We are a buying group of caravan dealers. Our customers must get caravans and trailers into tight pitches and sheds without a car, and want a battery-driven, radio-controlled tracked mover that takes the trailer's nose and drives it about.

1. Quantity: 1,000 a year. It is a premium product.
2. It moves trailers of up to 2,500 kg, with 300 kg of nose weight, up a 10 % slope on dry concrete.
3. On the level it makes at least 12 m/min, and it turns on the spot under full nose weight.
4. One charge gives half an hour of driving on the level.
5. It drives only while the operator holds a key. When he lets go, or signal or supply fails, it stops within 0.5 s and holds the trailer on that slope.
6. The trailers' bracket takes a flat tongue 68 mm wide and 5 mm thick, with a nose of 24 mm radius whose tip is 131 mm from a 9 mm locking pin. The pin also passes through the bracket's lug, 11 mm thick, under the tongue. The tongue's top lies 275 mm above the ground. The bracket grips the tongue against tilting; nobody has measured how much moment it stands.
7. On uneven ground the mover may lean 5° to either side of the trailer.
8. It stows in a locker 480 mm wide, 430 mm deep and 270 mm high. Two people lift it: 40 kg at most.
9. It stands in rain and is hosed down: IP65.
10. It works with our present 868 MHz handset and our charger (29.4 V, 2 A, 5.5 x 2.1 mm plug).
11. Dealers change batteries and belts with hand tools.
12. The maker is a metalworking shop with a small assembly bench and two fitters. Special tools must pay for themselves within three years.

The designer's answer:

## What the slope asks of the belts

The slope pulls back with 2,500 × 9.81 × 0.0995 = 2.44 kN. Rolling drag, at 1 % of the 2,200 kg on the trailer's wheels, adds 0.22 kN, and the mover's own weight 0.03 kN: 2.69 kN in all.

At the specified 34.9 kg, and with a friction of 0.8, the belts grip with (34.9 + 300) × 9.81 × 0.8 × 0.995 = 2.62 kN. Grip is the limit, not power. The 5 kg still free under the mass limit would add only 40 N. With less nose weight the mover climbs less. The tread needs a grippier rubber: over 2.69 / 3.27 = 0.82 to climb, more with the nose uphill, where the slope takes weight off it, and with a margin for holding. It will load the bracket harder. No rubber makes up for a light nose: with 150 kg on it, holding 2,500 kg takes 2.47 / 1.80 = 1.37, and the trailer runs away. Tests must set the slope allowed in the wet and with less than 300 kg.

For a turn on the spot, with the load spread evenly, 250 mm of belt on the ground resists with 0.8 × 3,285 × 0.25 / 4 = 164 N m. Belts 254 mm apart overcome that with 0.65 kN each.

## Where drive, tower and hull go

| Choice | Option | At the brief's limits | Result |
|---|---|---|---|
| Drive | Gearmotor in each wheel | Tipped onto one axle, each shaft carries 3,285 / 2 = 1.64 kN; the gearbox allows 1.4 kN | Out |
| | One gearmotor a track | Chain pulls 108 N m / 41 mm = 2.6 kN, against 8.9 kN breaking load | Factor 3.4, under the 6 I want for shocks: out |
| | Two gearmotors a track, one chain each | 1.3 kN a chain | Factor 6.8, chosen |
| Tower | Fixed | 275 mm high, locker 270 mm | Out |
| | Lift-off | Fits, but leaves a loose piece and still needs a joint for the lean | Out |
| | Hinged fore and aft | Folds sideways, and lets the hull lean | Chosen |
| Hull | Welded sheet | Long seams to seal, and every rail a piece of its own | Out |
| | Extruded section | Rails, ledges and channel come with the section | Chosen |

The gearmotors lie across the hull, between the upper and lower belt runs. Each is 155 mm long, and opposite tails end 4 mm apart; that sets most of the 430 mm width.

## Four motors, held by their own brakes

Each motor gives 150 W at 3,900 rpm, or 0.37 N m. After the 50:1 gearbox at 73 % and the 15-to-27-tooth chain at 97 %, that is 23.5 N m and 43 rpm at the wheel. On a pitch radius of 51.7 mm the four pull 1.8 kN at 14 m/min. At the current limit, 54 N m a wheel, they pull 4.2 kN, so the belts slip first. On the full slope the motors run at about one and a half times their rating, for short spells only: how long they, and the 40 A fuse at some 42 A, can stand it has to be worked out before release.

A spring-applied brake of 0.5 N m on each motor gives 0.5 × 50 × 1.8 = 45 N m a wheel, or 3.5 kN at the belts. It closes when its current stops. Down the full slope, only 2.62 + 0.22 − 2.47 = 0.37 kN is left to stop 2,535 kg from 0.23 m/s: 1.6 s, and longer with the nose uphill. The controller must slow the descent as soon as the motors hold the trailer back, to a speed still to be worked out.

Each motor's plate slides 2 mm either way to set the chain. A key reaches the clamp screws through the side plate.

## Belts that stay on in a skid turn

The belt has aramid cord on its pitch line, 66 drive teeth and a row of guide lugs 6 mm high. The lugs are 12 mm wide and run in a 13 mm groove between the middle drums, so the wheels need no flanges. Twelve rollers carry the lower runs between the wheels; the lugs pass 2 mm under their pins.

Each wheel turns on two 6905 bearings on an eccentric round a fixed 20 mm axle. The axle passes through the hull, and bars hold its ends. A throw of 1.5 mm at both wheels slackens the belt by 6 mm for fitting, or takes up as much.

## The pull that tips the hull

The trailer pulls 275 mm above the ground on a wheelbase of only 250 mm. The tower stands 61 mm ahead of the middle. Driving forward, the hull stays down up to (2,943 × 0.186 + 342 × 0.125) / 0.2745 = 2.15 kN; a central tower would give 1.5 kN. The price is paid in reverse: 0.84 kN tips it over the front axle.

Beyond that the trailer's bracket must hold the hull level. At 2.6 kN in reverse it takes 714 − 231 = 483 N m. The post's groove, 31 mm across, then sees up to 350 N m / 2,925 mm³ = 120 MPa, not counting the notch effect of its sharp corners: they need a radius, and their fatigue strength has to be worked out. The 5 mm tongue is the hard case: an estimated 650 MPa, still to be tested, if the bracket grips close to the sleeve. It is therefore cut from 450 HB plate, which yields at about 1,100 MPa, though at less beside its weld. Its zinc goes on as flake, cured below 250 °C: electroplating could make so hard a steel brittle, and more heat would soften it. If either gives way, the nose drops: tongue and bracket must pass a proof load together, also with the hull on one axle, or be strengthened.

A PTFE-lined bush takes the tilting moment and a bronze washer the weight. Friction washers hold the empty tower; under load the bracket keeps it upright.

## Pieces, materials and processes

| Pieces | Material | Process | What it asks of the shape |
|---|---|---|---|
| Body, track frames, side plates, hubs, battery case | 6063-T6 | Extruded, then machined | One section along the length |
| End caps, side covers | ASA | Injection moulded | Thin even walls, draft |
| Drums | Acetal | Moulded, bore broached | Coring along the mould's pull |
| Belts | Natural rubber on aramid | Moulded round the cord | Core that parts at the lugs |
| Motor plates, axle bars, index rings, tower foot, lower ear | S355 | Laser-cut | Flat |
| Clevis; guide tabs | S355; C45 | Laser-cut, bent | Room for the bends |
| Plate wheels | C45 | Laser-cut | Teeth and spline in one cut |
| Tongue | 450 HB wear steel | Laser-cut | Little heat in its weld |
| Sleeve; post, sprockets | S355; C45 | Turned | Seat bored after welding |
| Eccentrics, rollers | 11SMnPb30 | Turned | |
| Axles, roller pins | Hardened shafting | Ends and grooves turned | Ground surface kept |
| Battery lids | 5052-H32 | Laser-cut | Flat |
| Gaskets; overlays | EPDM foam; PC film | Die-cut | |

Moulds go only to shapes used at least twice in each mover: one end cap serves front and rear, and two drum shapes make all four wheels.

Bought in: gearmotors, chains, cord, bearings, bush, cell block, connectors, seals, circlips, linchpin and screws.

## Keeping water out, and wires in

Foam under each cap is squeezed from 2 to 1.3 mm against stops. O-rings seal the axles, and rubber collars follow the sliding motors. The battery holds 25.9 V × 11 Ah = 285 Wh and docks blind at the front. It feeds the board through 4 mm² leads and a 40 A fuse; each motor has a 2.5 mm² pair and a thin pair for its brake. No cable leaves the sealed room or crosses a moving joint. The aerial sits behind the plastic front cap.

A watchdog cuts the bridges and closes the brakes 0.1 s after the controller's last pulse, and the controller pulses only while a key is held.

## Building it, and getting back in

The tower base slides into the deck channel and is pinned. Frames, motors, axles and inner wheel halves follow; then the slack belts go on from the side, with outer drums, chains, side plates and bars after them. The board goes in from the front, the battery from the rear, and the tower head last.

A new battery means four screws in the rear cap, one plug and a pull on the handle. A new belt means taking off cover, guide tabs, bars, side plate, outer rollers, chains and outer wheel halves.

## Check against the brief

| Need | Verdict |
|---|---|
| 1,000 a year, premium; tools paid back in three years | Not costed; tool costs against savings, and the hours two fitters need for each mover, have to be worked out before tools are ordered |
| 300 kg nose weight | To be tested, with the bracket |
| 2,500 kg up 10 % | Missed by about 0.1 kN at a friction of 0.8, and by more with the nose uphill |
| 12 m/min | Met: 14 m/min |
| Turn on the spot | To be tested; 0.65 kN a belt needed, 0.9 kN rated |
| Half an hour | To be tested; the battery allows a mean of 570 W |
| Stop in 0.5 s | Missed down the full slope, at 1.7 s, or longer with the nose uphill; on the level to be tested: the watchdog takes 0.1 s, the brakes add to it |
| Hold on the slope | To be tested; brakes 3.5 kN, but grip 2.62 kN, less with the nose uphill, against 2.47 kN |
| Bracket sizes | Met; 12 mm gap for the lug, tongue top at 274.5 mm |
| 5° lean | Met in line with the trailer, 78.7° each way; missed with the mover turned across it, where the hinge doesn't free that lean; a second hinge across it, stopped at 5°, has to be worked out; a hard pull tips the hull onto one axle before that stop holds it, so driving like that has to be tested |
| Locker | Met: 430 x 385 x 239 mm folded, tongue turned fore and aft |
| 40 kg | Met: 34.9 kg specified |
| IP65 | To be tested |
| Handset and charger | Charger met; handset on the right band, its pairing to be tested |
| Hand tools | Met, though a belt is a long job |

Still a weak spot: chains that run open to grit. If one breaks, its motor's brake is lost: that belt's other brake holds 0.87 kN, against half of 2.47 kN, so the mover may swing round and let the trailer roll. The chains need a guard, and a wear limit at which dealers change them. I don't accept the bracket's unknown strength, or that there is no separate emergency stop or contactor. The power button does cut the drive without the controller, but not through a shorted bridge, which no current limit holds: at the fuse's 40 A, or 20 A a motor, it can push a wheel with 54 × 20 / 17 = 64 N m against its closed brake's 45 N m. The watchdog and a latching stop button must each open a contactor ahead of the bridges and, by a separate contact, the brakes' supply, or motors that the trailer drives downhill could keep the brakes open.

The model that follows has none of these changes yet. Tread and slope limits, slower descent, stop button with contactor, chain guard, the post's groove, and proof load hold up its release for safety's sake, the second hinge because you need that lean, and the time that motors and fuse can stand on the slope because you need that climb.

design.py (build123d, millimetres) builds the pieces and their assembly, and ends with product, the parts list, where each made piece names the folder of its shop programs. Its other words: bodies: what moves as one, the first standing still; joins: how the copies of a body hold; joints: a tree, each at 0 in the pose drawn; holds_by: the pair that keeps a setting, or hand, or load; stops: copies that meet at the end of a range; couples: gears, screws, belts and cables; rolls: how it runs on the floor; cables: drawn only; order: each copy with the way it comes from, and how far; show: about six seconds of the product at work; slack: loose by nature, but captive; along: threaded on before the wire is fixed; in_place: wound, tied or threaded where it sits; carries: the load of its use; yearly: how many are made in a year; spec: the ratings, loads, sizes and flows of such a product; drives: what moves each axis; tools: tool points with their payload. Part 1 of 3:

FILE: design.py
import functools
import math

from build123d import *


# Tracks. x runs across, y from the panel to the rear; track pieces are drawn for the right side.
AXLE_Y, WHEEL_Z = 125, 67.5
THROW = 1.5  # of the eccentrics that tension the belts
AXLE_Z = WHEEL_Z + THROW
BELT_X, BELT_W = 127, 135
BELT_BACK_R, LUG_H, LUG_EDGE_H, LUG_RAMP = 56, 11.5, 6.2, 19
LUG_BASE, LUG_TOP, LUG_ROWS, FIRST_ROW_ANGLE = 11.5, 6.5, 32, 11
GAP_PITCH, GAP_STAGGER, GAP_BASE, GAP_TOP = 28.5, 4.25, 7, 10.5
TOOTH_PITCH, TOOTH_H, DRUM_TEETH, DRUM_R = 12.5, 2.4, 26, 51
CORD_T, CORD_W, GUIDE_H, GUIDE_W, GUIDE_ROOM = 0.7, 131, 6, 12, 13  # cord and guide lugs
CORD_R = DRUM_TEETH * TOOTH_PITCH / (2 * math.pi)
BELT_LENGTH = 4 * AXLE_Y + 2 * math.pi * CORD_R
BELT_TEETH = round(BELT_LENGTH / TOOTH_PITCH)

# Body
BODY_L, WALL_X, BODY_Z0, DECK_Z = 280, 55, 40, 159.5
CHANNEL_X, SLOT_X, SLOT_H, LIP_Z = 39, 46.5, 4.5, 170
WING_R, WING_APEX_X, WING_X, WING_Z0, WING_T = 68, 42, 91, 144.3, 3.5
GROOVES, GROOVE_FIRST, GROOVE_STEP = 6, 20, 4.4
PORTS = [(side * 50, z) for side in (1, -1) for z in (45, 154)]
PORT_DEPTH = 14
HOOK_Z, HOOK_PLAY, LEDGE_Z, FLOOR_Z, BOARD_Z, RIB_X, FRAME_THREAD = 112, 1.3, 107, 44, 47, 41.3, 8.5
SEAL_DEPTH, SEAL_ROOM = 2.4, 3.3  # counterbores for O-rings of 2 mm cord
TAIL_HOLE, TAIL_HOLE_DEPTH, COLLAR_D, COLLAR_T = 57, 7, 64, 1.5  # room for the motors to slide in their rubber collars

# Drive: planetary gearmotor with brake, ISO 606 06B-1 chain, 15 to 27 teeth; each motor slides to set its chain
MOTOR_Y, MOTOR_Z, FACE_X, SLIDE = 37.5, 78, 157, 2
GEARBOX_D, GEARBOX_L, MOTOR_D, MOTOR_L, BRAKE_D, BRAKE_L, TERMINAL_R, PILOT_D, FACE_PCD = 56, 67, 50, 73, 40, 15, 22.5, 30, 45
COLLAR_GRIP = 1  # what is left of a collar's stretch at the end of its motor's slide
COLLAR_BORE = MOTOR_D - 2 * (SLIDE + COLLAR_GRIP)
SHAFT_D, SHAFT_L, KEY_W, KEY_L, KEY_AT, KEY_SUNK, KEYWAY = 15, 27, 5, 20, 16, 3, 2.3
CHAIN_PITCH, CHAIN_LINKS, CHAIN_ROLLER, SMALL_TEETH, LARGE_TEETH = 9.525, 40, 6.35, 15, 27
TOOTH_SEAT, FLANK_ANGLE = CHAIN_ROLLER / 2 + 0.1, 62
SPROCKET_T, SPROCKET_L, SPROCKET_HUB, SET_SCREW_AT = 5, 16, 34, 11.5
PLATE_T, PLATE_H, PLATE_IN, PLATE_OUT, INNER_CLAMP, OUTER_CLAMP, CLAMP_THREAD = 6, 65, 28.5, 33, (-24, 25.5), (27, 22), 10

# Wheels: 6905 bearings on eccentrics round the fixed axles, DIN 471 circlips
AXLE_D, AXLE_END_X, HUB_L, HUB_D, HUB_BORE = 19.98, 206.5, 122, 50, 36
HUB_X0, HUB_X1 = [BELT_X + (SPROCKET_T + way * HUB_L) / 2 for way in (-1, 1)]
RIB_W, RIB_R, HUB_END, HUB_SEAT, BEARING_W = 6, 30, 5, 41.98, 9  # seat 42 N7
ECCENTRIC_D, ECCENTRIC_SEAT, ECCENTRIC_FLATS, SHIM_T = 29.5, 24.99, 23, 1.2  # seat 25 h6
INDEX_R, INDEX_T, NOTCHES, LOCK_R = 25, 3, 15, 21.5
ECCENTRIC_L = HUB_L + SHIM_T + INDEX_T - 0.2
WIDE_DRUM, NARROW_DRUM, DRUM_BOSS, DRUM_NOSE, DRUM_SKIRT, DRUM_WALL, DRAFT, SPLINE_PLAY = 29.5, 11.5, 5, GUIDE_ROOM / 2, 7, 3, 0.5, 0.2
NARROW_BOSS = 8  # it leaves room for the chain's connecting link, whose clip faces outward
CHAIN_X = BELT_X + DRUM_NOSE + WIDE_DRUM + DRUM_BOSS + SPROCKET_T / 2

# Track frame, rollers on HK 1012 needle bearings, side plate and bars
FRAME_L, FRAME_WALL, MOTOR_WALL, LEG_X, FRAME_Z0, FRAME_Z1 = 142, 5, 12, 67, 45.5, 111
FRAME_SCREWS, DOWEL_AT, DOWEL_DEPTH = [(0, 70), (0, 91)], (0, 80.5), 6
BLOCK_W, BLOCK_H, BLOCK_SCREWS = 12, 60, [(0, 59), (0, 102)]
ROLLER_YS, ROLLER_D, ROLLER_L, ROLLER_SEAT, NEEDLE_D, NEEDLE_L, ROLLER_PIN_D, ROLLER_PLAY = (-51, 0, 51), 22, 51, 13.98, 14.02, 12, 9.98, 0.5  # seat 14 N6; a drawn cup is oversize until it is pressed in
ROLLER_DROP = 0.4  # below the drums, so that the rollers bear on level ground too
ROLLER_Z, ROLLER_IN = WHEEL_Z - DRUM_R + TOOTH_H + ROLLER_D / 2 - ROLLER_DROP, GUIDE_W / 2 + 1
ROLLER_RECESS_D, ROLLER_RECESS, NEEDLE_SUNK = 18, 3.5, 1
SIDE_L, SIDE_BACK_X, SIDE_IN_X, SIDE_LOW_X, SIDE_TOP_X, SIDE_Z0, SIDE_Z1, WHEEL_ROOM, KEY_HOLE = 166, 185, 187, 193, 195.5, 21, 115.5, 54, 6.5
RING_L = SIDE_IN_X - BELT_X - ROLLER_IN - ROLLER_L - ROLLER_PLAY
ROLLER_PIN_X, ROLLER_PIN_SEAT, PIN_CLIP_AT, PIN_GROOVE = 59.5, 2, ROLLER_IN + ROLLER_RECESS - ROLLER_PLAY - RING_L, 1.1
ROLLER_PIN_L = SIDE_IN_X + ROLLER_PIN_SEAT - ROLLER_PIN_X
BAR_X, BAR_T, BAR_H, BAR_BOLT_Y, BAR_NOSE, BAR_GAP, BAR_PLAY = 195, 6, 40, 54, 29, 5, 0.25
CLIP_X, CLIP_GROOVE = BAR_X + BAR_T + 1.2, 1.3

# Guide tabs and side covers
TAB_Y, TAB_T, TAB_FOOT, TAB_NECK, TAB_TOP, TAB_WING, TAB_ANGLE, TAB_BEND_R, TAB_HOLES = 70, 2, 25, 14, 142.5, 4.5, 40, 3, 7
TAB_FLAT, TAB_Z0, TAB_SHOULDER, TAB_WING_Z = 15, 101, 116, 118.5
COVER_X, COVER_R, COVER_WALL, COVER_SCREW = 196, 50, 2.2, 40
DOME_R, DOME_BASE, DOME_H, STRIP_R, STRIP_DEPTH, COVER_SEAT = 40, 7.5, 19, 15, 1.5, 5
SCREW_ROW_Z = WHEEL_Z + COVER_SCREW

# End caps: depth runs outward from the gasket
GASKET_T, GASKET_GAP, STOP_R, CAP_WALL, CAP_FLANGE, CAP_X, CAP_DRAFT = 2, 1.3, 3.4, 2.5, 3.6, 53, 1
CAP_DEPTH, CAP_APEX_Z, CAP_R_UP, CAP_R_ACROSS, CHIN_ANGLE = 41.3, 101, 135, 190, 8
PANEL_W, PANEL_H, PANEL_Z, PANEL_DEPTH, PANEL_LEAN, RECESS_X, CAP_LEDGE_Z = 72, 52, 129, 28.8, 12, 38.7, 157.5
SEAT_R, SEAT_FRONT, BAR_DEPTH, DRAINS, DRAIN_PITCH = 11.5, 30.8, 12, 5, 15.2
FLUTES, FLUTE_Z, FLUTE_PITCH = 3, 68.5, 15.5
BUTTON_AT, LAMP_AT, OVERLAY_T, PANEL_SEAL_T, PANEL_RIM = (20.5, -12), (-23, -12), 0.5, 0.5, 0.9
BUTTON_Z = OVERLAY_T + 0.8 * PANEL_SEAL_T
LAMP_SEAT = 3.5  # behind the panel's face
CAP_Y = BODY_L / 2 + GASKET_GAP

# Battery and controller
CASE_W, CASE_H, CASE_L, CASE_WALL, LID_T = 84, 48, 266, 2.5, 3
CELLS_W, CELLS_H, CELLS_L, CELL_PAD_T, BUMPER_GAP = 67, 40, 260, 4, 2.4
CASE_PORTS = [(a * 37.5, b * 19.5) for a in (1, -1) for b in (1, -1)]
CASE_Z, BUMPER_X, BUMPER_Z = LEDGE_Z + CASE_H / 2, 27, 10
CONTACT_NOSE, CONTACT_TAIL, CONTACT_L, CONTACT_SCREW_X, DOCK_DEPTH, DOCK_L, DOCK_SCREW_X, FLANGE_T = (22, 10), (18, 8), 14, 14.5, 14, 13, 16.5, 3
HANDLE_D, HANDLE_X, HANDLE_ARM, HANDLE_R, HANDLE_TIP, HANDLE_AT = 2.5, 43.8, 34, 2.5, 6.8, (128, 12)
BOARD_W, BOARD_FRONT, BOARD_BACK, BOARD_T, BOARD_Y, NOSE_W, NOSE_Y = 87, -56, 74, 1.6, -105, 76, -33.5
FRONT_ROW, MOTOR_PLUG_Y, BRIDGE_X, BRIDGE_Y, PLUG_SPREAD, PIN_DROP = -50.5, -36.5, 21, -19, 8, 3
STANDOFFS, STANDOFF_HOLE, STANDOFF_KNURL = [(-BRIDGE_X, BRIDGE_Y), (BRIDGE_X, BRIDGE_Y)], 4.2, 4.4
MOTOR_PLUGS = [(mid + way * PLUG_SPREAD, way) for mid in (-BRIDGE_X, BRIDGE_X) for way in (-1, 1)]  # x, and the way in which the brake's pins lie
XT60_PINS, XT30_PINS = [(3.6, 0, 3.8), (-3.6, 0, 3.8)], [(-4.2, 0, 1.8), (0.8, 0, 1.8), (4.9, -1, 0.9), (4.9, 1, 0.9)]  # x, y and hole
PANEL_PLUG_AT, FUSE_AT, BATTERY_PLUG_AT, CHARGE_PLUG_AT = [(x, FRONT_ROW) for x in (-29.5, -9.5, 11.5, 29)]
AERIAL_PLUG_AT, FUSE_HOLDER_H = (0, MOTOR_PLUG_Y), 10

# Tower
TOWER_Y, HINGE_Z, LEAN = -61, 188.5, 5
FOOT_W, FOOT_L, FOOT_T, FOOT_PIN_X, FOOT_PIN_D, FOOT_PIN_L = 92, 72, 4, 43.5, 4, 14
CLEVIS_W, CLEVIS_GAP, CLEVIS_T, CLEVIS_R, EAR_R, EAR_SHOULDER = 60, 46, 4, 4, 17, 12
CLEVIS_Z = DECK_Z + FOOT_T
POST_D, POST_TOP, POST_FOOT, POST_FLATS, POST_FLAT_TOP, HINGE_HOLE = 39.5, 79, 15, 34, 18, 10.2
SLEEVE_D, SLEEVE_BORE, SLEEVE_Z0, THRUST_T, GROOVE_Z, GROOVE_W, GROOVE_D = 48.3, 40, 25, 2, 31.5, 7, 31
BUSH_BORE, BUSH_D, BUSH_L, JOURNAL_D = 35, 39, 40, 34.95  # ISO 3547 bush of the swivel
SEAT_RELIEF = 1  # the bush's seat is bored after welding, and runs out in this chamfer under the tongue
TONGUE_T, TONGUE_W, TONGUE_NOSE, NOSE_R, TONGUE_TAPER_Y, SHOULDER_Y, TAIL_R, PIN_Y = 5, 68, 83, 24, 27, -41, 15, -48
TONGUE_Z = POST_TOP + THRUST_T
EAR_Z, EAR_W, EAR_SHOULDER_Y, EAR_FRONT_Y = TONGUE_Z - 17, 46, -35, -13
PIN_D, PIN_L, RING_R, RING_WIRE, RING_LEAN, PIN_TURN = 9, 42, 23.5, 3, 82, -11
FRICTION_T, DISC_H, HINGE_COLLAR, HINGE_BOLT_L = 3, 1.5, 5, 80

LOW = (Align.CENTER, Align.CENTER, Align.MIN)
HIGH = (Align.CENTER, Align.CENTER, Align.MAX)


def polar(radius, angle, centre=(0, 0)):
    return centre[0] + radius * math.cos(math.radians(angle)), centre[1] + radius * math.sin(math.radians(angle))


def tan(angle):
    return math.tan(math.radians(angle))


def both_sides(half):
    """A closed outline from its right half."""
    return [*half, *[(-x, y) for x, y in reversed(half) if x]]


def outline(points, radius=0.0):
    """A face from its corners, all of them rounded."""
    with BuildSketch(mode=Mode.PRIVATE) as sketch:
        with BuildLine():
            Polyline(*points, close=True)
        make_face()
        if radius:
            fillet(sketch.vertices(), radius)
    face = sketch.face()
    return face if face.normal_at().Z > 0 else -face


def revolved(points):
    """A solid about z from (radius, z) corners."""
    with BuildPart(mode=Mode.PRIVATE) as part:
        revolve(Plane.XZ * outline(points), Axis.Z)
    return part.part


def across(x):
    """The plane at that x, with y to the right and z up."""
    return Plane.YZ.offset(x)


def drilled(d, depth):
    """A blind hole down from z = 0 that ends in the drill's point."""
    return revolved([(0, 0), (d / 2, 0), (d / 2, -depth), (0, -depth - 0.3 * d)])


def tapped(d, pitch, depth, run_out=3):
    """A blind thread down from z = 0, its core hole run_out pitches deeper."""
    core, end = (d - pitch) / 2, depth + run_out * pitch
    return revolved([(0, 0), (d / 2, 0), (d / 2, -depth), (core, -depth), (core, -end), (0, -end - 0.6 * core)])


def sliding(d):
    """The slot in which a round of that size goes with its motor."""
    with BuildSketch(mode=Mode.PRIVATE) as sketch:
        SlotCenterToCenter(2 * SLIDE, d)
    return sketch.face()


# Body

WING_CENTRE = (WING_APEX_X, LIP_Z - WING_R)


def on_wing(x, radius):
    return x, WING_CENTRE[1] + math.sqrt(radius**2 - (x - WING_APEX_X) ** 2)


def body_section():
    """The extruded section: hollow hull, hooks for the track frames, deck channel and grooved wings."""
    under, web_x = WING_R - WING_T, SLOT_X + 4
    with BuildSketch(mode=Mode.PRIVATE) as sketch:
        with BuildLine():
            Polyline((0, BODY_Z0), (49.5, BODY_Z0), (49.5, 27.5), (58.8, 27.5), (58.8, 37), (56.2, 37), (56.2, 30.5), (52.3, 30.5), (52.3, BODY_Z0),
                     (WALL_X, BODY_Z0 + 2.7), (WALL_X, HOOK_Z - 0.3), (48.5, HOOK_Z - 0.3), (48.5, HOOK_Z + 13.5), (51.9, HOOK_Z + 13.5), (51.9, HOOK_Z + 4.3),
                     (WALL_X, HOOK_Z + 4.3), (WALL_X, DECK_Z - 4.5))
            RadiusArc((WALL_X, DECK_Z - 4.5), (web_x, DECK_Z), -4.5)
            Line((web_x, DECK_Z), on_wing(web_x, under))
            RadiusArc(on_wing(web_x, under), on_wing(WING_X - WING_T, under), under)
            Polyline(on_wing(WING_X - WING_T, under), (WING_X - WING_T, WING_Z0), (WING_X, WING_Z0), on_wing(WING_X, WING_R))
            RadiusArc(on_wing(WING_X, WING_R), on_wing(CHANNEL_X, WING_R), -WING_R)
            Polyline(on_wing(CHANNEL_X, WING_R), (CHANNEL_X, DECK_Z + SLOT_H), (SLOT_X, DECK_Z + SLOT_H), (SLOT_X, DECK_Z), (0, DECK_Z), (0, BODY_Z0))
        make_face()
        fillet([v for v in sketch.vertices() if (v.X > WING_X - WING_T - 0.1 or v.X == CHANNEL_X) and v.Y > HOOK_Z], 1)
        with Locations(*[polar(WING_R + 0.2, 90 - GROOVE_FIRST - k * GROOVE_STEP, WING_CENTRE) for k in range(GROOVES)]):
            Circle(0.8, mode=Mode.SUBTRACT)
        mirror(about=Plane.YZ)
        slot = BOARD_W / 2 + 0.3
        board_slot = [(RIB_X, FLOOR_Z), (RIB_X, BOARD_Z), (slot, BOARD_Z), (slot, BOARD_Z + 2.4), (RIB_X, BOARD_Z + 2.4), (RIB_X, 51.5), (45.5, 51.5), (48, 54)]
        low, high = FRAME_SCREWS[0][1] - 5, FRAME_SCREWS[1][1] + 5
        pad = [(48, low), (RIB_X, low), (RIB_X, high), (48, high)]  # it keeps the holes of the frame's screws and dowel blind
        ledge = [(48, LEDGE_Z - 2.8), (36, LEDGE_Z - 2.8), (36, LEDGE_Z), (45.5, LEDGE_Z), (45.5, 136), (48.2, 136), (48.2, HOOK_Z + 16.5), (51.5, HOOK_Z + 16.5)]
        add(outline(both_sides([*board_slot, *pad, *ledge, (51.5, 147), (42.6, 147), (42.6, DECK_Z - 6.2), (40.4, DECK_Z - 4)]), 0.6), mode=Mode.SUBTRACT)
    return sketch.face()


def make_body():
    with BuildPart() as part:
        extrude(Plane.XZ * body_section(), amount=BODY_L / 2, both=True)
        for turn in (0, 180):
            side = Location((0, 0, 0), (0, 0, turn)) * across(WALL_X).location
            with Locations(*[side * Pos(y, MOTOR_Z) for y in (-MOTOR_Y, MOTOR_Y)]):  # motor tails
                CounterBoreHole(TAIL_HOLE / 2, COLLAR_D / 2, COLLAR_T - 0.2, depth=TAIL_HOLE_DEPTH)
                add(extrude(sliding(MOTOR_D + 1), amount=-15, mode=Mode.PRIVATE), mode=Mode.SUBTRACT)
            with Locations(*[side * Pos(y, AXLE_Z) for y in (-AXLE_Y, AXLE_Y)]):
                CounterBoreHole(10, (20 + SEAL_ROOM) / 2, SEAL_DEPTH, depth=15)
            with Locations(*[side * Pos(*at) for at in FRAME_SCREWS]):  # M6
                add(tapped(6, 1, FRAME_THREAD, 2), mode=Mode.SUBTRACT)
            with Locations(side * Pos(*DOWEL_AT)):  # 5 H7
                add(drilled(5, DOWEL_DEPTH + 2), mode=Mode.SUBTRACT)
            with Locations(*[Rot(0, 0, turn) * Location((x, -BODY_L / 2, z), (90, 0, 0)) for x, z in PORTS]):
                add(tapped(4, 0.7, PORT_DEPTH), mode=Mode.SUBTRACT)
        with Locations((FOOT_PIN_X, TOWER_Y, LIP_Z + 1), (-FOOT_PIN_X, TOWER_Y, LIP_Z + 1)):
            add(drilled(FOOT_PIN_D, FOOT_PIN_L + 1.3), mode=Mode.SUBTRACT)
        with Locations(*[(x, BOARD_Y + y, BODY_Z0) for x, y in STANDOFFS]):  # the board's screws
            Cylinder(1.7, FLOOR_Z - BODY_Z0, align=LOW, mode=Mode.SUBTRACT)
    return part.part


# End caps, drawn as they lie in the mould: x across, y up, z outward

PANEL = Plane((0, PANEL_Z, PANEL_DEPTH), x_dir=(1, 0, 0), z_dir=(0, tan(PANEL_LEAN), 1))
LAMP = Pos(PANEL.from_local_coords(LAMP_AT)) * Pos(0, 0, -LAMP_SEAT)


def cap_barrel(inset):
    """The cap's doubly curved face, less inset."""
    up, wide = CAP_R_UP - inset, CAP_R_ACROSS - inset
    end = up - wide + math.sqrt(wide**2 - 100**2)
    with BuildPart(mode=Mode.PRIVATE) as part:
        with BuildSketch(Plane((0, CAP_APEX_Z, CAP_DEPTH - CAP_R_UP), x_dir=(1, 0, 0), z_dir=(0, 0, 1))):
            with BuildLine():
                ThreePointArc((-100, end), (0, up), (100, end))
                Polyline((100, end), (100, 0), (-100, 0), (-100, end))
            make_face()
        revolve(axis=Axis((0, CAP_APEX_Z, CAP_DEPTH - CAP_R_UP), (1, 0, 0)), revolution_arc=180)
    return part.part


def drafted(face, z0, z1, angle):
    """A face drawn from z0 to z1, its walls leaning in by angle."""
    with BuildPart(mode=Mode.PRIVATE) as part:
        extrude(Pos(0, 0, z0) * face, amount=z1 - z0, dir=(0, 0, 1))
        draft([f for f in part.faces() if abs(f.normal_at().Z) < 0.01], Plane.XY.offset(z0), angle)
    return part.part


def cap_chin(inset):
    """The plane of the cap's underside, which rises toward the face."""
    return Plane((0, BODY_Z0 - 0.5 + inset, 0), x_dir=(1, 0, 0), z_dir=(0, 1, -tan(CHIN_ANGLE)))


def cap_recess(grow):
    """The room that the leaning panel and its sill take out of the face."""
    top, sill = CAP_LEDGE_Z + 20, 101.5 - 0.6 * grow
    depth = lambda y: PANEL_DEPTH - (y - PANEL_Z) * tan(PANEL_LEAN) - grow
    with BuildPart(mode=Mode.PRIVATE) as part:
        extrude(Plane.YZ * outline([(top, depth(top)), (sill, depth(sill)), (sill - 12, depth(sill) + 11), (top, depth(sill) + 11)]), amount=60, both=True)
        add(drafted(outline(both_sides([(RECESS_X - 0.4 + grow, 80), (RECESS_X - 0.4 + grow, top + 5)])), 10, 50, CAP_DRAFT * -1), mode=Mode.INTERSECT)
        with Locations(Location((0, 100, SEAT_FRONT - SEAT_R), (-90, 0, 0))):
            Cylinder(SEAT_R - grow, 90, align=LOW, mode=Mode.SUBTRACT)
    return part.part


@functools.cache
def cap_room():
    """The hollow behind the cap's face, and the pockets in its wings."""
    x, low, boss, under = CAP_X - CAP_WALL, BODY_Z0 + 2.5, 9, WING_R + 0.7 - CAP_WALL
    with BuildPart(mode=Mode.PRIVATE) as part:
        half = [(40, low), (40, 52), (44, 55), (x, 55), (x, 108), (44, 114.5), (44, 130), (x, 136.5), (x, 145.2), (46.5, 145.2), (41.2, 150), (41.2, CAP_LEDGE_Z - CAP_WALL)]
        add(drafted(outline(both_sides(half), 1), 0, 45, CAP_DRAFT))
        add(drafted(outline(both_sides([(41, 150), (41, DECK_Z - CAP_WALL)]), 1), 0, BAR_DEPTH - CAP_WALL, CAP_DRAFT))
        with BuildSketch(mode=Mode.PRIVATE) as wing:
            with BuildLine():
                above, beside = polar(boss, 141, PORTS[1]), polar(boss, -48, PORTS[1])
                Polyline(on_wing(40.8, under), (40.8, above[1]), above)
                ThreePointArc(above, polar(boss, 45, PORTS[1]), beside)
                Polyline(beside, (beside[0], 145.8), (89, 145.8), on_wing(89, under))
                RadiusArc(on_wing(89, under), on_wing(40.8, under), -under)
            make_face()
        pocket = drafted(wing.face(), 0, 30, CAP_DRAFT)
        add([pocket, pocket.mirror(Plane.YZ)])
        split(bisect_by=cap_chin(CAP_WALL + 0.3))
        add(cap_barrel(CAP_WALL), mode=Mode.INTERSECT)
        add(cap_recess(CAP_WALL), mode=Mode.SUBTRACT)
    return part.part


def make_end_cap():
    rim, tip, low = WING_R + 0.7, WING_X + 0.8, BODY_Z0 - 0.5
    with BuildSketch() as front:
        with BuildLine():
            Polyline((0, low), (CAP_X, low), (CAP_X, 109), (46.5, 115.5), (46.5, 129), (CAP_X, 135.5), (CAP_X, 143.3), (tip, 143.3), on_wing(tip, rim))
            RadiusArc(on_wing(tip, rim), on_wing(RECESS_X - 2, rim), -rim)
            Polyline(on_wing(RECESS_X - 2, rim), (0, on_wing(RECESS_X - 2, rim)[1]), (0, low))
        make_face()
        fillet([v for v in front.vertices() if v.X > 40 and v.Y > BODY_Z0], 2.5)
        mirror(about=Plane.YZ)
    with BuildPart() as part:
        add(drafted(front.face(), 0, 45, CAP_DRAFT))
        split(bisect_by=cap_chin(0.1))
        add(cap_barrel(0), mode=Mode.INTERSECT)
        fillet(part.faces().sort_by(SortBy.AREA).filter_by(lambda f: f.center().Z > 20)[-1].edges(), 1)
        for side in (1, -1):  # corners are let down to the flange for the lower screws
            add(drafted(outline([(side * 43, 30), (side * 65, 30), (side * 65, 52.3), (side * 43, 52.3)], 6), CAP_FLANGE, 45, -CAP_DRAFT), mode=Mode.SUBTRACT)
        add(drafted(outline(both_sides([(WALL_X + 0.5, low - 0.1), (WALL_X + 0.5, 146)]), 4), 0, CAP_FLANGE, CAP_DRAFT))
        add(cap_recess(0), mode=Mode.SUBTRACT)
        # ledge over the panel, and the slotted bar that drains the deck channel
        add(drafted(outline(both_sides([(RECESS_X - 0.2, CAP_LEDGE_Z), (RECESS_X - 0.2, 180)])), BAR_DEPTH, 45, -CAP_DRAFT), mode=Mode.SUBTRACT)
        add(drafted(outline(both_sides([(RECESS_X - 0.5, 168.6), (RECESS_X - 0.5, 180)])), 0, 20, -CAP_DRAFT), mode=Mode.SUBTRACT)
        with GridLocations(DRAIN_PITCH, 0, DRAINS, 1):
            add(drafted(Pos(0, 162.2) * outline(both_sides([(6.4, -2.7), (6.4, 2.7)]), 0.6), 0, 14, -CAP_DRAFT), mode=Mode.SUBTRACT)
        # three shallow flutes under the panel, and a shallow pad round each upper screw
        with BuildPart(mode=Mode.SUBTRACT):
            with BuildSketch(Plane.XY.offset(10)):
                with Locations((0, FLUTE_Z)):
                    with GridLocations(0, FLUTE_PITCH, 1, FLUTES):
                        RectangleRounded(2 * RECESS_X, 6.5, 1.2)
            extrude(amount=40)
            add(cap_barrel(0.7), mode=Mode.SUBTRACT)
        with BuildPart(mode=Mode.SUBTRACT):
            with BuildSketch(Plane.XY.offset(10)) as pads:
                with Locations(PORTS[1]):
                    Rectangle(16.6, 16.6)
                fillet([v for v in pads.vertices() if (v.X > PORTS[1][0]) == (v.Y > PORTS[1][1])], 8.2)
                mirror(about=Plane.YZ)
            extrude(amount=40)
            add(cap_barrel(0.3), mode=Mode.SUBTRACT)
        with Locations(*[(x, y, CAP_FLANGE) for x, y in PORTS[1::2]]):
            Cone(6.5, 7.1, 30, align=LOW, mode=Mode.SUBTRACT)
        with Locations(*PORTS):  # stop rings set the gasket's squeeze
            Cylinder(STOP_R, GASKET_GAP, align=HIGH)
            Cylinder(2.25, 10, mode=Mode.SUBTRACT)
        add(cap_room(), mode=Mode.SUBTRACT)
        cross = outline(both_sides([(0.6, -5), (0.6, -0.6), (5, -0.6), (5, 0.6), (0.6, 0.6), (0.6, 5)]))
        for x in (-BUMPER_X, BUMPER_X):  # ribs that hold the battery endways
            with BuildPart():
                add(Pos(x, CASE_Z + BUMPER_Z) * drafted(cross, CASE_L / 2 + LID_T + BUMPER_GAP - CAP_Y, 30, -0.6))
                split(bisect_by=PANEL.offset(-1), keep=Keep.BOTTOM)
        for x in (-DOCK_SCREW_X, DOCK_SCREW_X):  # bosses of the battery's dock
            with BuildPart():
                with Locations((x, CASE_Z + BUMPER_Z, DOCK_DEPTH)):
                    Cone(3, 3.3, 16, align=LOW)
                    Cylinder(1.2, 8, align=LOW, mode=Mode.SUBTRACT)
                split(bisect_by=PANEL.offset(-1), keep=Keep.BOTTOM)
        with BuildSketch(PANEL.offset(-0.2)):  # a thin rim round the overlay
            RectangleRounded(PANEL_W + 0.6 + 2 * PANEL_RIM, PANEL_H + 0.6 + 2 * PANEL_RIM, 1.3 + PANEL_RIM)
            RectangleRounded(PANEL_W + 0.6, PANEL_H + 0.6, 1.3, mode=Mode.SUBTRACT)
        extrude(amount=OVERLAY_T + 0.2, dir=(0, 0, 1))
        with Locations(PANEL.offset(-CAP_WALL / 2).from_local_coords(BUTTON_AT)):
            Cylinder(6.45, 10, mode=Mode.SUBTRACT)
        with Locations(LAMP):  # seat of the lamp's flange
            Cylinder(3, 2, align=LOW)
            Cylinder(1.55, 10, align=LOW, mode=Mode.SUBTRACT)
    return part.part


def gasket_face():
    """A band that passes inside the four screws; the cap's stop rings locate its corners."""
    (x, top), (_, low), room, edge = PORTS[1], PORTS[0], STOP_R + 0.1, WALL_X + 0.5
    outer = [(x - room, BODY_Z0 - 0.5), (x - room, low + room), (edge, low + room), (edge, top - room), (x - room, top - room), (x - room, DECK_Z)]
    inner = [(42.8, 43.2), (42.8, 52.3), (45.5, 52.3), (49, 55.8), (49, 107), (44.5, 107), (44.5, 132), (51.5, 132), (51.5, 146.5), (42.8, 146.5), (42.8, DECK_Z - 3.8)]
    with BuildSketch(mode=Mode.PRIVATE) as sketch:
        add(outline(both_sides(outer)))
        fillet([v for v in sketch.vertices() if abs(v.X) < x and low < v.Y < top], room)
        add(outline(both_sides(inner), 1), mode=Mode.SUBTRACT)
    return sketch.face()


def make_cap_gasket():  # closed-cell EPDM foam, squeezed 35 %
    with BuildPart() as part:
        extrude(gasket_face(), amount=GASKET_T)
    return part.part


def overlay_face(lamp):
    """The panel film, notched round the aerial's seat."""
    slope, r = math.sin(math.radians(PANEL_LEAN)), SEAT_R + 0.5
    with BuildSketch(mode=Mode.PRIVATE) as sketch:
        RectangleRounded(PANEL_W, PANEL_H, 1)
        with Locations((0, (PANEL_DEPTH - SEAT_FRONT + SEAT_R) / slope)):
            Ellipse(r, r / slope, mode=Mode.SUBTRACT)
        with Locations(BUTTON_AT):
            Circle(6.25, mode=Mode.SUBTRACT)
        if lamp:
            with Locations(LAMP_AT):
                Circle(1.7, mode=Mode.SUBTRACT)
    return sketch.face()


def make_front_overlay():
    with BuildPart() as part:
        extrude(overlay_face(True), amount=OVERLAY_T)
    return part.part


def make_rear_overlay():
    with BuildPart() as part:
        extrude(overlay_face(False), amount=OVERLAY_T)
    return part.part


# Track frame, side plate and bars

MOTORS = [(-MOTOR_Y, MOTOR_Z), (MOTOR_Y, MOTOR_Z)]
ROLLERS = [(y, ROLLER_Z) for y in ROLLER_YS]
FACE_SCREWS = [polar(FACE_PCD / 2, 45 + 90 * k) for k in range(4)]
CLAMPS = [(MOTOR_Y + u, MOTOR_Z + way * v) for (u, v), way in ((INNER_CLAMP, 1), (INNER_CLAMP, -1), (OUTER_CLAMP, -1))]  # the chain runs where a fourth would stand
CLAMP_SCREWS = [(end * y, z) for end in (-1, 1) for y, z in CLAMPS]
TAB_SCREWS = [(a * TAB_Y + b * TAB_HOLES, SCREW_ROW_Z) for a in (1, -1) for b in (1, -1)]
COVER_SCREWS = [(a * COVER_SCREW, WHEEL_Z + b * COVER_SCREW) for b in (1, -1) for a in (1, -1)]
BAR_BOLTS = [(-BAR_BOLT_Y, AXLE_Z), (BAR_BOLT_Y, AXLE_Z)]


def frame_section():
    """A box for two gearmotors, with a rail under the belt. Its upper tongue hangs in the body's hook; the lower one has play in height."""
    low = BODY_Z0 - HOOK_PLAY
    with BuildSketch(mode=Mode.PRIVATE) as sketch:
        add(outline([(52.6, 30.5 + HOOK_PLAY), (55.9, 30.5 + HOOK_PLAY), (55.9, 37 + HOOK_PLAY), (59.1, 37 + HOOK_PLAY), (59.1, SIDE_Z0), (LEG_X, SIDE_Z0), (LEG_X, FRAME_Z0), (FACE_X, FRAME_Z0), (FACE_X, FRAME_Z1),
                     (107, FRAME_Z1), (107, SIDE_Z1), (102, SIDE_Z1), (102, FRAME_Z1), (63, FRAME_Z1), (63, HOOK_Z + 4), (51.6, HOOK_Z + 4), (51.6, HOOK_Z + 13.2), (48.8, HOOK_Z + 13.2), (48.8, HOOK_Z),
                     (WALL_X, HOOK_Z), (WALL_X, low + 2.7), (52.6, low + 0.3)], 0.5))
        inner, outer = WALL_X + FRAME_WALL, FACE_X - MOTOR_WALL
        add(outline([(inner, FRAME_Z0 + 4), (outer, FRAME_Z0 + 4), (outer, FRAME_Z1 - 4.5), (inner, FRAME_Z1 - 4.5)], 1), mode=Mode.SUBTRACT)
    return sketch.face()


def make_track_frame():
    with BuildPart() as part:
        extrude(Plane.XZ * frame_section(), amount=FRAME_L / 2, both=True)
        for x, depth, motor, holes in (
            (FACE_X, MOTOR_WALL + 1, GEARBOX_D, [(10.5, FRAME_SCREWS), (6.6, [DOWEL_AT]), (8, BLOCK_SCREWS), (5, CLAMP_SCREWS)]),
            (WALL_X + FRAME_WALL + 1, FRAME_WALL + 1, MOTOR_D, [(6.6, FRAME_SCREWS), (5, [DOWEL_AT])]),
            (FACE_X, CLAMP_THREAD, 0, [(6, CLAMP_SCREWS)]),
            (LEG_X, LEG_X - 58.8, 0, [(10, ROLLERS)]),
        ):
            with BuildSketch(across(x)):
                if motor:
                    with Locations(*MOTORS):
                        add(sliding(motor + 0.6))
                for d, places in holes:
                    with Locations(*places):
                        Circle(d / 2)
            extrude(amount=-depth, mode=Mode.SUBTRACT)
    return part.part


def side_section():
    """A ribbed plate with a channel for the bars."""
    low, high = AXLE_Z - BAR_H / 2 - BAR_PLAY, AXLE_Z + BAR_H / 2 + BAR_PLAY
    return outline([(SIDE_IN_X, SIDE_Z0), (SIDE_LOW_X, SIDE_Z0), (SIDE_LOW_X, low - 2.5), (BAR_X + 2.5, low - 2.5), (BAR_X + 2.5, low), (BAR_X, low), (BAR_X, high), (BAR_X + 2.5, high),
                    (BAR_X + 2.5, high + 2.5), (SIDE_TOP_X, high + 2.5), (SIDE_TOP_X, SIDE_Z1), (SIDE_BACK_X, SIDE_Z1), (SIDE_BACK_X, low - 2), (SIDE_IN_X, low - 4)], 0.4)


def make_side_plate():
    """A hexagon key reaches the motors' clamp screws through it."""
    with BuildPart() as part:
        extrude(Plane.XZ * side_section(), amount=SIDE_L / 2, both=True)
        with BuildSketch(across(BAR_X + 5)):
            for d, places in ((2 * WHEEL_ROOM, [(-AXLE_Y, WHEEL_Z), (AXLE_Y, WHEEL_Z)]), (4, TAB_SCREWS + COVER_SCREWS), (8, BAR_BOLTS), (6.6, ROLLERS), (KEY_HOLE, CLAMP_SCREWS)):
                with Locations(*places):
                    Circle(d / 2)
        extrude(amount=-17, mode=Mode.SUBTRACT)
        with BuildSketch(across(SIDE_IN_X)):
            with Locations(*ROLLERS):
                Circle(5)
        extrude(amount=ROLLER_PIN_SEAT, mode=Mode.SUBTRACT)
        with Locations(*[across(x).location * Pos(*at) for x, at in zip((BAR_X, SIDE_TOP_X), BLOCK_SCREWS)]):
            CounterSinkHole(4.25, 9, depth=12, counter_sink_angle=90)
    return part.part


BLOCK_L, BLOCK_PITCH, BLOCK_Z = SIDE_BACK_X - FACE_X, BLOCK_SCREWS[1][1] - BLOCK_SCREWS[0][1], (BLOCK_SCREWS[0][1] + BLOCK_SCREWS[1][1]) / 2


def make_side_block():
    """It stands between the two sprockets, and carries the side plate."""
    with BuildPart() as part:
        Box(BLOCK_W, BLOCK_H, BLOCK_L, align=LOW)
        with GridLocations(0, BLOCK_PITCH, 1, 2):
            Hole(4.25)
    return part.part


LOCK_HOLES = [(-LOCK_R, 0), (LOCK_R, 0)]


def bar_face():
    with BuildSketch(mode=Mode.PRIVATE) as sketch:
        with Locations((BAR_NOSE, 0)):
            Rectangle(BAR_NOSE + AXLE_Y - BAR_GAP, BAR_H, align=(Align.MAX, Align.CENTER))
        chamfer(sketch.vertices().group_by(Axis.X)[-1], 10)
        fillet(sketch.vertices(), 1.5)
        Circle(10, mode=Mode.SUBTRACT)
        with Locations((BAR_BOLT_Y - AXLE_Y, 0)):
            Circle(4.5, mode=Mode.SUBTRACT)
        with Locations(*LOCK_HOLES):  # M4
            Circle(2, mode=Mode.SUBTRACT)
        notch, window = [(y - AXLE_Y, z - AXLE_Z) for y, z in CLAMPS[1:]]  # for the hexagon key
        with Locations(window):
            Circle(KEY_HOLE / 2, mode=Mode.SUBTRACT)
        with Locations((notch[0], notch[1] - 5)):
            SlotCenterToCenter(10, KEY_HOLE, rotation=90, mode=Mode.SUBTRACT)
    return sketch.face()


def make_axle_bar():
    with BuildPart() as part:
        extrude(bar_face(), amount=BAR_T, dir=(0, 0, 1))
    return part.part


def plate_face():
    """Its open slots lie under the clamp screws."""
    with BuildSketch(mode=Mode.PRIVATE) as sketch:
        with Locations((-PLATE_IN, 0)):
            RectangleRounded(PLATE_IN + PLATE_OUT, PLATE_H, 2, align=(Align.MIN, Align.CENTER))
        Circle(PILOT_D / 2 + 0.1, mode=Mode.SUBTRACT)
        with Locations(*[(u + math.copysign(5 - SLIDE, u), way * v) for u, v in (INNER_CLAMP, OUTER_CLAMP) for way in (1, -1)]):
            SlotCenterToCenter(10, 6.6, mode=Mode.SUBTRACT)
    return sketch.face()


def make_motor_plate():
    with BuildPart() as part:
        extrude(plate_face(), amount=PLATE_T)
        with Locations(*[(x, y, PLATE_T) for x, y in FACE_SCREWS]):
            CounterSinkHole(2.75, 5.6, counter_sink_angle=90)
    return part.part


def make_motor_seal():
    """A flat rubber collar, as it sits: the motor stretches its small bore into a lip, which rolls in and out and follows it as it slides."""
    r, rim, hole = MOTOR_D / 2 - 0.25, COLLAR_D / 2 - 0.3, TAIL_HOLE / 2
    bend = hole - r
    lip = bend + hole - COLLAR_BORE / 2 - (bend - COLLAR_T / 2) * math.pi / 2
    with BuildPart() as part:
        with BuildSketch(Plane.XZ):
            with BuildLine():
                FilletPolyline((rim, 0), (r, 0), (r, -lip), radius=bend)
                Line((r, -lip), (r + COLLAR_T, -lip))
                FilletPolyline((r + COLLAR_T, -lip), (r + COLLAR_T, -COLLAR_T), (rim, -COLLAR_T), radius=bend - COLLAR_T)
                Line((rim, -COLLAR_T), (rim, 0))
            make_face()
        revolve(axis=Axis.Z)
    return part.part


# Chain drive

def pitch_radius(teeth):
    return CHAIN_PITCH / 2 / math.sin(math.pi / teeth)


def tooth_gap(teeth):
    """An ISO 606 gap on +y: its root radius, the two ends of its right flank, and the tip radius."""
    r = pitch_radius(teeth)
    tip, edge, way = r + 1.8, polar(TOOTH_SEAT, FLANK_ANGLE - 90, (0, r)), polar(1, FLANK_ANGLE)
    along = edge[0] * way[0] + edge[1] * way[1]
    run = -along + math.sqrt(along**2 + tip**2 - edge[0] ** 2 - edge[1] ** 2)
    return r - TOOTH_SEAT, edge, polar(run, FLANK_ANGLE, edge), tip


def sprocket_face(teeth):
    root, edge, corner, tip = tooth_gap(teeth)
    turned = lambda p, k: Vector(*p).rotate(Axis.Z, 360 * k / teeth)
    with BuildSketch(mode=Mode.PRIVATE) as sketch:
        with BuildLine():
            for k in range(teeth):
                Line(turned(corner, k), turned(edge, k))
                ThreePointArc(turned(edge, k), turned((0, root), k), turned((-edge[0], edge[1]), k))
                Line(turned((-edge[0], edge[1]), k), turned((-corner[0], corner[1]), k))
                ThreePointArc(turned((-corner[0], corner[1]), k), turned((0, tip), k + 0.5), turned(corner, k + 1))
        make_face()
    return sketch.face()


def chain_run():
    """The rollers' places (y, z) about the rear wheel's axis, and the angle of one on the motor sprocket."""
    motor, big, small = (MOTOR_Y - AXLE_Y, MOTOR_Z - WHEEL_Z), pitch_radius(LARGE_TEETH), pitch_radius(SMALL_TEETH)
    toward, spread = math.degrees(math.atan2(motor[1], motor[0])), math.degrees(math.acos((big - small) / math.hypot(*motor)))
    upper, lower = toward - spread, toward + spread
    on_small, on_big = 2 * spread * SMALL_TEETH / 360, (360 - 2 * spread) * LARGE_TEETH / 360
    free = (CHAIN_LINKS - on_small - on_big) / 2
    between = lambda a, b, t: (a[0] + (b[0] - a[0]) * t, a[1] + (b[1] - a[1]) * t)
    places, phase = [], None
    for k in range(CHAIN_LINKS):
        u = (k + (90 - upper) * LARGE_TEETH / 360) % CHAIN_LINKS
        if u < free:
            places.append(between(polar(big, upper), polar(small, upper, motor), u / free))
        elif u < free + on_small:
            phase = upper + (u - free) * 360 / SMALL_TEETH
            places.append(polar(small, phase, motor))
        elif u < 2 * free + on_small:
            places.append(between(polar(small, lower, motor), polar(big, lower), (u - free - on_small) / free))
        else:
            places.append(polar(big, lower + (u - 2 * free - on_small) * 360 / LARGE_TEETH))
    return places, phase


SHAFT_TURN = (chain_run()[1] - 90) % (360 / SMALL_TEETH)


def make_chain():
    places = chain_run()[0]
    links = [Location(((a[0] + b[0]) / 2, (a[1] + b[1]) / 2), math.degrees(math.atan2(b[1] - a[1], b[0] - a[0]))) for a, b in zip(places, places[1:] + places[:1])]
    with BuildPart() as part:
        for z, t, plates, high in ((2.86, 1.3, links[::2], 8.2), (4.16, 1, links[1::2], 7.8), (-4.16, 1.3, links[::2], 8.2), (-5.16, 1, links[1::2], 7.8)):
            with BuildSketch(Plane.XY.offset(z)):
                with Locations(*plates):
                    SlotCenterToCenter(CHAIN_PITCH, high)
            extrude(amount=t)
        with Locations(*places):
            Cylinder(CHAIN_ROLLER / 2, 5.72)
            Cylinder(1.64, 12.4)
    return part.part


def spline_face(grow):
    """The hub's round with its four ribs, grown all round."""
    with BuildSketch(mode=Mode.PRIVATE) as sketch:
        Circle(HUB_D / 2 + grow)
        for turn in (0, 90):
            RectangleRounded(2 * (RIB_R + grow), RIB_W + 2 * grow, 1 + grow, rotation=turn)
    return sketch.face()


def plate_wheel_face():
    return (sprocket_face(LARGE_TEETH) - spline_face(SPLINE_PLAY)).face()


def make_plate_wheel():
    with BuildPart() as part:
        extrude(plate_wheel_face(), amount=SPROCKET_T / 2, both=True)
    return part.part


def make_motor_sprocket():
    with BuildPart() as part:
        extrude(sprocket_face(SMALL_TEETH), amount=SPROCKET_T, dir=(0, 0, 1))
        Cylinder(SPROCKET_HUB / 2, SPROCKET_L, align=LOW)
        Hole(SHAFT_D / 2)
        chamfer(part.edges().filter_by(GeomType.CIRCLE).group_by(Axis.Z)[-1], 0.5)
        Box(KEY_W, SHAFT_D / 2 + KEYWAY, SPROCKET_L, align=(Align.CENTER, Align.MIN, Align.MIN), mode=Mode.SUBTRACT)  # DIN 6885 keyway
        with Locations(Location((0, SHAFT_D / 2 + 1, SET_SCREW_AT), (-90, 0, 0))):
            Cylinder(2.5, SPROCKET_HUB / 2, align=LOW, mode=Mode.SUBTRACT)
    return part.part

def make_gearmotor():
    tail = -GEARBOX_L - MOTOR_L
    with BuildPart() as part:
        add(revolved([(SHAFT_D / 2 + 0.03, 3), (PILOT_D / 2 - 0.5, 3), (PILOT_D / 2, 2.5), (PILOT_D / 2, 0), (GEARBOX_D / 2 - 1, 0), (GEARBOX_D / 2, -1), (GEARBOX_D / 2, -14), (GEARBOX_D / 2 - 0.5, -14),
                      (GEARBOX_D / 2 - 0.5, 9 - GEARBOX_L), (GEARBOX_D / 2, 9 - GEARBOX_L), (GEARBOX_D / 2, -GEARBOX_L), (MOTOR_D / 2, -GEARBOX_L), (MOTOR_D / 2, tail + 2), (MOTOR_D / 2 - 1.5, tail),
                      (BRAKE_D / 2, tail), (BRAKE_D / 2, tail - BRAKE_L + 1), (BRAKE_D / 2 - 1, tail - BRAKE_L), (0, tail - BRAKE_L), (0, -20), (SHAFT_D / 2 + 0.03, -20)]))
        with PolarLocations(FACE_PCD / 2, 4, 45):
            Cylinder(2.5, 10, align=HIGH, mode=Mode.SUBTRACT)
        with Locations((0, TERMINAL_R, tail), (0, -TERMINAL_R, tail)):  # brush terminals
            Box(6.3, 1.5, 8, align=HIGH)
    return part.part


def make_gearmotor_shaft():
    with BuildPart() as part:
        add(revolved([(0, -20), (SHAFT_D / 2, -20), (SHAFT_D / 2, SHAFT_L - 0.5), (SHAFT_D / 2 - 0.5, SHAFT_L), (0, SHAFT_L)]))
        with BuildSketch(Plane((0, SHAFT_D / 2 - KEY_SUNK, KEY_AT), x_dir=(0, 0, 1), z_dir=(0, 1, 0))):
            SlotOverall(KEY_L, KEY_W)
        extrude(amount=KEY_W, mode=Mode.SUBTRACT)
    return part.part


def make_key():
    with BuildPart() as part:
        with BuildSketch(Plane((0, 0, 0), x_dir=(0, 0, 1), z_dir=(0, 1, 0))):
            SlotOverall(KEY_L, KEY_W)
        extrude(amount=KEY_W)
    return part.part


# Wheels, axles and rollers

def hub_section():
    return (spline_face(0) - Face(Wire.make_circle(HUB_BORE / 2))).face()


def make_wheel_hub():
    r = HUB_D / 2
    with BuildPart() as part:
        extrude(hub_section(), amount=HUB_L, dir=(0, 0, 1))
        seat = revolved([(0, 0), (HUB_SEAT / 2 + 0.5, 0), (HUB_SEAT / 2, 0.5), (HUB_SEAT / 2, BEARING_W), (0, BEARING_W)])  # 6905, 42 N7
        end = revolved([(r - 0.5, 0), (r, 0.5), (r, HUB_END - 2.15), (23.5, HUB_END - 2.15), (23.5, HUB_END), (RIB_R + 2, HUB_END), (RIB_R + 2, 0)])  # DIN 471 groove, 47 x 2.15
        with Locations(Location(), Location((0, 0, HUB_L), (180, 0, 0))):
            add([seat, end], mode=Mode.SUBTRACT)
    return part.part


def toothed_face(tip, root, gap_tip, gap_root):
    """The drum's outline, with a gap on +y; the gap's widths are at the tip and the root."""
    a, b, step = math.degrees(gap_tip / 2 / tip), math.degrees(gap_root / 2 / root), 360 / DRUM_TEETH
    with BuildSketch(mode=Mode.PRIVATE) as sketch:
        with BuildLine():
            for at in (90 + k * step for k in range(DRUM_TEETH)):
                Polyline(polar(tip, at - a), polar(root, at - b), polar(root, at + b), polar(tip, at + a))
                ThreePointArc(polar(tip, at + a), polar(tip, at + step / 2), polar(tip, at + step - a))
        make_face()
    return sketch.face()


@functools.cache
def drum_room(width, boss, skirt):
    """The cored sectors between a drum's sleeve, spokes and rim."""
    with BuildPart(mode=Mode.PRIVATE) as part:
        add(drafted(drum_rim(width), skirt + DRUM_WALL, width, -DRAFT))
        add(drum_sleeve(width, boss, skirt), mode=Mode.SUBTRACT)
        for k in range(8):
            add(Rot(0, 0, 90 + (0, 3, 6, 10, 13, 16, 20, 23)[k] * 360 / DRUM_TEETH) * drafted(outline([(20, -1.2), (DRUM_R, -1.2), (DRUM_R, 1.2), (20, 1.2)]), 0, width + 1, DRAFT), mode=Mode.SUBTRACT)
    return part.part


def drum_rim(width):
    """The inside of the toothed rim."""
    lean = width * tan(DRAFT)
    return toothed_face(DRUM_R - DRUM_WALL - lean, DRUM_R - TOOTH_H - DRUM_WALL - lean, 8.4, 5.6)


def drum_sleeve(width, boss, skirt):
    return drafted(spline_face(DRUM_WALL + 0.4), skirt, width + boss, DRAFT)


def drum(width, boss, skirt, nose, bore):
    """Its teeth begin at z = 0 and its web at the skirt's depth; it is cored from the other side, where its sleeve stands proud."""
    lean = width * tan(DRAFT)
    with BuildPart() as part:
        add(drafted(toothed_face(DRUM_R - lean, DRUM_R - TOOTH_H - 0.2 - lean, 6.4, 3.8), 0, width, -DRAFT))
        add(drum_sleeve(width, boss, skirt))
        add(drum_room(width, boss, skirt), mode=Mode.SUBTRACT)
        if skirt:
            add(drafted(drum_rim(width), 0, skirt, DRAFT), mode=Mode.SUBTRACT)
        if nose:  # two noses meet, and leave the groove for the belt's guide lugs
            add(drafted(spline_face(DRUM_WALL + 0.3), -nose, 0, -DRAFT))
        add(bore, mode=Mode.SUBTRACT)
        with Locations((0, 0, skirt)):
            with PolarLocations(37, 2, 110):
                Cylinder(2.5, DRUM_WALL, align=LOW, mode=Mode.SUBTRACT)
    return part.part


WIDE, NARROW = (WIDE_DRUM, DRUM_BOSS, 0, DRUM_NOSE), (NARROW_DRUM, NARROW_BOSS, DRUM_SKIRT, 0)


def drum_bore():
    """Broached straight, so that a drum bears on the hub's ribs over its whole length."""
    with BuildPart(mode=Mode.PRIVATE) as part:
        extrude(spline_face(SPLINE_PLAY), amount=WIDE_DRUM + DRUM_BOSS, both=True)
    return part.part


def make_wide_drum():
    return drum(*WIDE, drum_bore())


def make_narrow_drum():
    return drum(*NARROW, drum_bore())


def make_eccentric():
    """It carries a wheel's bearings. A quarter turn either way moves the wheel by the throw: both wheels together take up 6 mm of belt, or slacken it as much."""
    r, seat = ECCENTRIC_D / 2, ECCENTRIC_SEAT / 2
    with BuildPart() as part:
        add(revolved([(0, 0), (seat - 0.3, 0), (seat, 0.3), (seat, BEARING_W), (r, BEARING_W), (r, HUB_L - BEARING_W), (seat, HUB_L - BEARING_W), (seat, ECCENTRIC_L - 0.3), (seat - 0.3, ECCENTRIC_L), (0, ECCENTRIC_L)]))
        with Locations((0, THROW)):
            Hole(10)
        with Locations(*[(side * (ECCENTRIC_FLATS / 2 + 2), 0, ECCENTRIC_L) for side in (1, -1)]):
            Box(4, ECCENTRIC_D, INDEX_T + 0.5, align=HIGH, mode=Mode.SUBTRACT)
    return part.part


def index_face():
    """It turns the eccentric by its flats. The lock screw goes into a notch from either hole of the bar: steps of 12 degrees, 0.3 mm at the wheel."""
    with BuildSketch(mode=Mode.PRIVATE) as bore:
        Circle(ECCENTRIC_SEAT / 2 + 0.1)
        Rectangle(ECCENTRIC_FLATS + 0.2, ECCENTRIC_D, mode=Mode.INTERSECT)
    with BuildSketch(mode=Mode.PRIVATE) as sketch:
        Circle(INDEX_R)
        with PolarLocations(LOCK_R + 2.5, NOTCHES):
            SlotCenterToCenter(5, 4.3, mode=Mode.SUBTRACT)
        with Locations((0, -THROW)):
            add(bore.face(), mode=Mode.SUBTRACT)
    return sketch.face()


def make_index_ring():
    with BuildPart() as part:
        extrude(index_face(), amount=INDEX_T, dir=(0, 0, 1))
    return part.part


def make_axle():
    r = AXLE_D / 2
    half = [(0, AXLE_END_X), (r - 0.8, AXLE_END_X), (r, AXLE_END_X - 0.8), (r, CLIP_X + CLIP_GROOVE), (9.5, CLIP_X + CLIP_GROOVE), (9.5, CLIP_X), (r, CLIP_X)]  # DIN 471 groove, 19 x 1.3
    with BuildPart() as part:
        add(revolved([*half, *[(x, -z) for x, z in reversed(half)]]))
    return part.part


def bush(bore, d, length, edge=0.0, both=False):
    with BuildPart() as part:
        Cylinder(d / 2, length, align=LOW)
        Hole(bore / 2)
        if edge:
            chamfer([e for e in part.edges().filter_by(GeomType.CIRCLE) if both or e.center().Z > 0], edge)
    return part.part


AXLE_COLLAR, ROLLER_RING = (20.2, 26.5, HUB_X0 - WALL_X, 0.4), (10.1, 17, RING_L, 0.2)
HINGE_SPACER, THRUST_WASHER = (10.5, 22, HINGE_COLLAR, 0.5), (14, 34.5, THRUST_T, 0.3)


def make_axle_collar():
    return bush(*AXLE_COLLAR)


def make_roller_ring():
    return bush(*ROLLER_RING)


NEEDLE_AT = (ROLLER_RECESS + NEEDLE_SUNK, ROLLER_L - NEEDLE_SUNK - NEEDLE_L)


def make_roller():
    """It runs on the belt's teeth. Its end at z = 0 stands beside the guide lugs, and is recessed for a ring and the circlip."""
    r, seat, recess, inner, outer = ROLLER_D / 2, ROLLER_SEAT / 2, ROLLER_RECESS_D / 2, NEEDLE_AT[0] + NEEDLE_L, NEEDLE_AT[1]
    with BuildPart() as part:  # two HK 1012 seats, 14 N6
        add(revolved([(recess, 0), (r - 1, 0), (r, 1), (r, ROLLER_L - 1), (r - 1, ROLLER_L), (seat + 0.5, ROLLER_L), (seat, ROLLER_L - 0.5), (seat, outer), (5.25, outer),
                      (5.25, inner), (seat, inner), (seat, ROLLER_RECESS + 0.5), (seat + 0.5, ROLLER_RECESS), (recess, ROLLER_RECESS)]))
    return part.part


PIN_GROOVES = [BELT_X - ROLLER_PIN_X - PIN_CLIP_AT, BELT_X - ROLLER_PIN_X + PIN_CLIP_AT - PIN_GROOVE]


def make_roller_pin():
    r = ROLLER_PIN_D / 2
    grooves = [corner for z in PIN_GROOVES for corner in ((r, z), (4.8, z), (4.8, z + PIN_GROOVE), (r, z + PIN_GROOVE))]  # DIN 471, 9.6 x 1.1
    with BuildPart() as part:
        add(revolved([(0, 0), (r - 0.5, 0), (r, 0.5), *grooves, (r, ROLLER_PIN_L - 0.5), (r - 0.5, ROLLER_PIN_L), (0, ROLLER_PIN_L)]))
        with Locations((0, 0, ROLLER_PIN_L)):
            add(tapped(6, 1, 13), mode=Mode.SUBTRACT)
    return part.part


# Track belt, drawn lying on its edge: x along the track, y up, z across

def on_belt(s):
    """The place s along the cord from the top of the front wheel, round the front; its y points outward."""
    half, arc = BELT_LENGTH / 2, math.pi * CORD_R
    turn, s = 180 * (s % BELT_LENGTH // half), s % half
    return Rot(0, 0, turn) * (Location((-AXLE_Y, 0), math.degrees(s / CORD_R)) if s < arc else Location((s - arc - AXLE_Y, 0), 180))


def tread_row(stagger):
    """Four blocks across the belt, the outer two ramped down to its edges."""
    root, back, top, half = BELT_BACK_R - 1, BELT_BACK_R, BELT_BACK_R + LUG_H, BELT_W / 2
    with BuildPart(mode=Mode.PRIVATE) as part:
        extrude(outline(both_sides([(LUG_BASE / 2 + (LUG_BASE - LUG_TOP) / 2 / LUG_H, root), (LUG_TOP / 2, top)])), amount=half, both=True)
        with BuildSketch(Plane.ZY):
            for side in (1, -1):
                add(outline([(side * half, back + LUG_EDGE_H), (side * half, top), (side * (half - LUG_RAMP), top)]))
            with Locations(*[(stagger + k * GAP_PITCH, 0) for k in (-1, 0, 1)]):
                add(outline(both_sides([(GAP_BASE / 2 - (GAP_TOP - GAP_BASE) / 2 / LUG_H, root), (GAP_TOP / 2, top)])))
        extrude(amount=LUG_BASE, both=True, mode=Mode.SUBTRACT)
    return part.part


def tooth_row():
    """A drive tooth with a guide lug in its middle."""
    root, tip = DRUM_R + 0.3, DRUM_R - GUIDE_H
    with BuildPart(mode=Mode.PRIVATE) as part:
        extrude(outline(both_sides([(1.6, DRUM_R - TOOTH_H), (3, root)])), amount=BELT_W / 2, both=True)
        with BuildPart():
            extrude(outline(both_sides([(3, tip), (4.5, root)])), amount=GUIDE_W, both=True)
            extrude(Plane.ZY * outline(both_sides([(GUIDE_W / 2 - 1, tip), (GUIDE_W / 2, root)])), amount=TOOTH_PITCH, both=True, mode=Mode.INTERSECT)
    return part.part


def make_belt_cord():
    """One layer of aramid cord, on the drums' pitch line."""
    with BuildPart() as part:
        with BuildSketch():
            SlotCenterToCenter(2 * AXLE_Y, 2 * CORD_R + CORD_T)
            SlotCenterToCenter(2 * AXLE_Y, 2 * CORD_R - CORD_T, mode=Mode.SUBTRACT)
        extrude(amount=CORD_W / 2, both=True)
    return part.part


ROW_PLACES = [CORD_R * math.radians(FIRST_ROW_ANGLE) + k * BELT_LENGTH / LUG_ROWS for k in range(LUG_ROWS)]


def make_track_belt():
    rows, tooth = (tread_row(-GAP_STAGGER), tread_row(GAP_STAGGER)), tooth_row()
    with BuildPart() as part:
        with BuildSketch():
            SlotCenterToCenter(2 * AXLE_Y, 2 * BELT_BACK_R)
            SlotCenterToCenter(2 * AXLE_Y, 2 * DRUM_R, mode=Mode.SUBTRACT)
        extrude(amount=BELT_W / 2, both=True)
        add([on_belt(s) * rows[k % 2] for k, s in enumerate(ROW_PLACES)])
        add([on_belt(k * TOOTH_PITCH) * tooth for k in range(BELT_TEETH)])
        with Locations(*[on_belt((k + 0.5) * TOOTH_PITCH) * Pos(0, DRUM_R) for k in range(0, BELT_TEETH, 6)]):  # marks of the ribs that carry the cord in the mould
            Box(1, 2 * (CORD_R - DRUM_R), CORD_W - 1, mode=Mode.SUBTRACT)
        add(make_belt_cord(), mode=Mode.SUBTRACT)
    return part.part
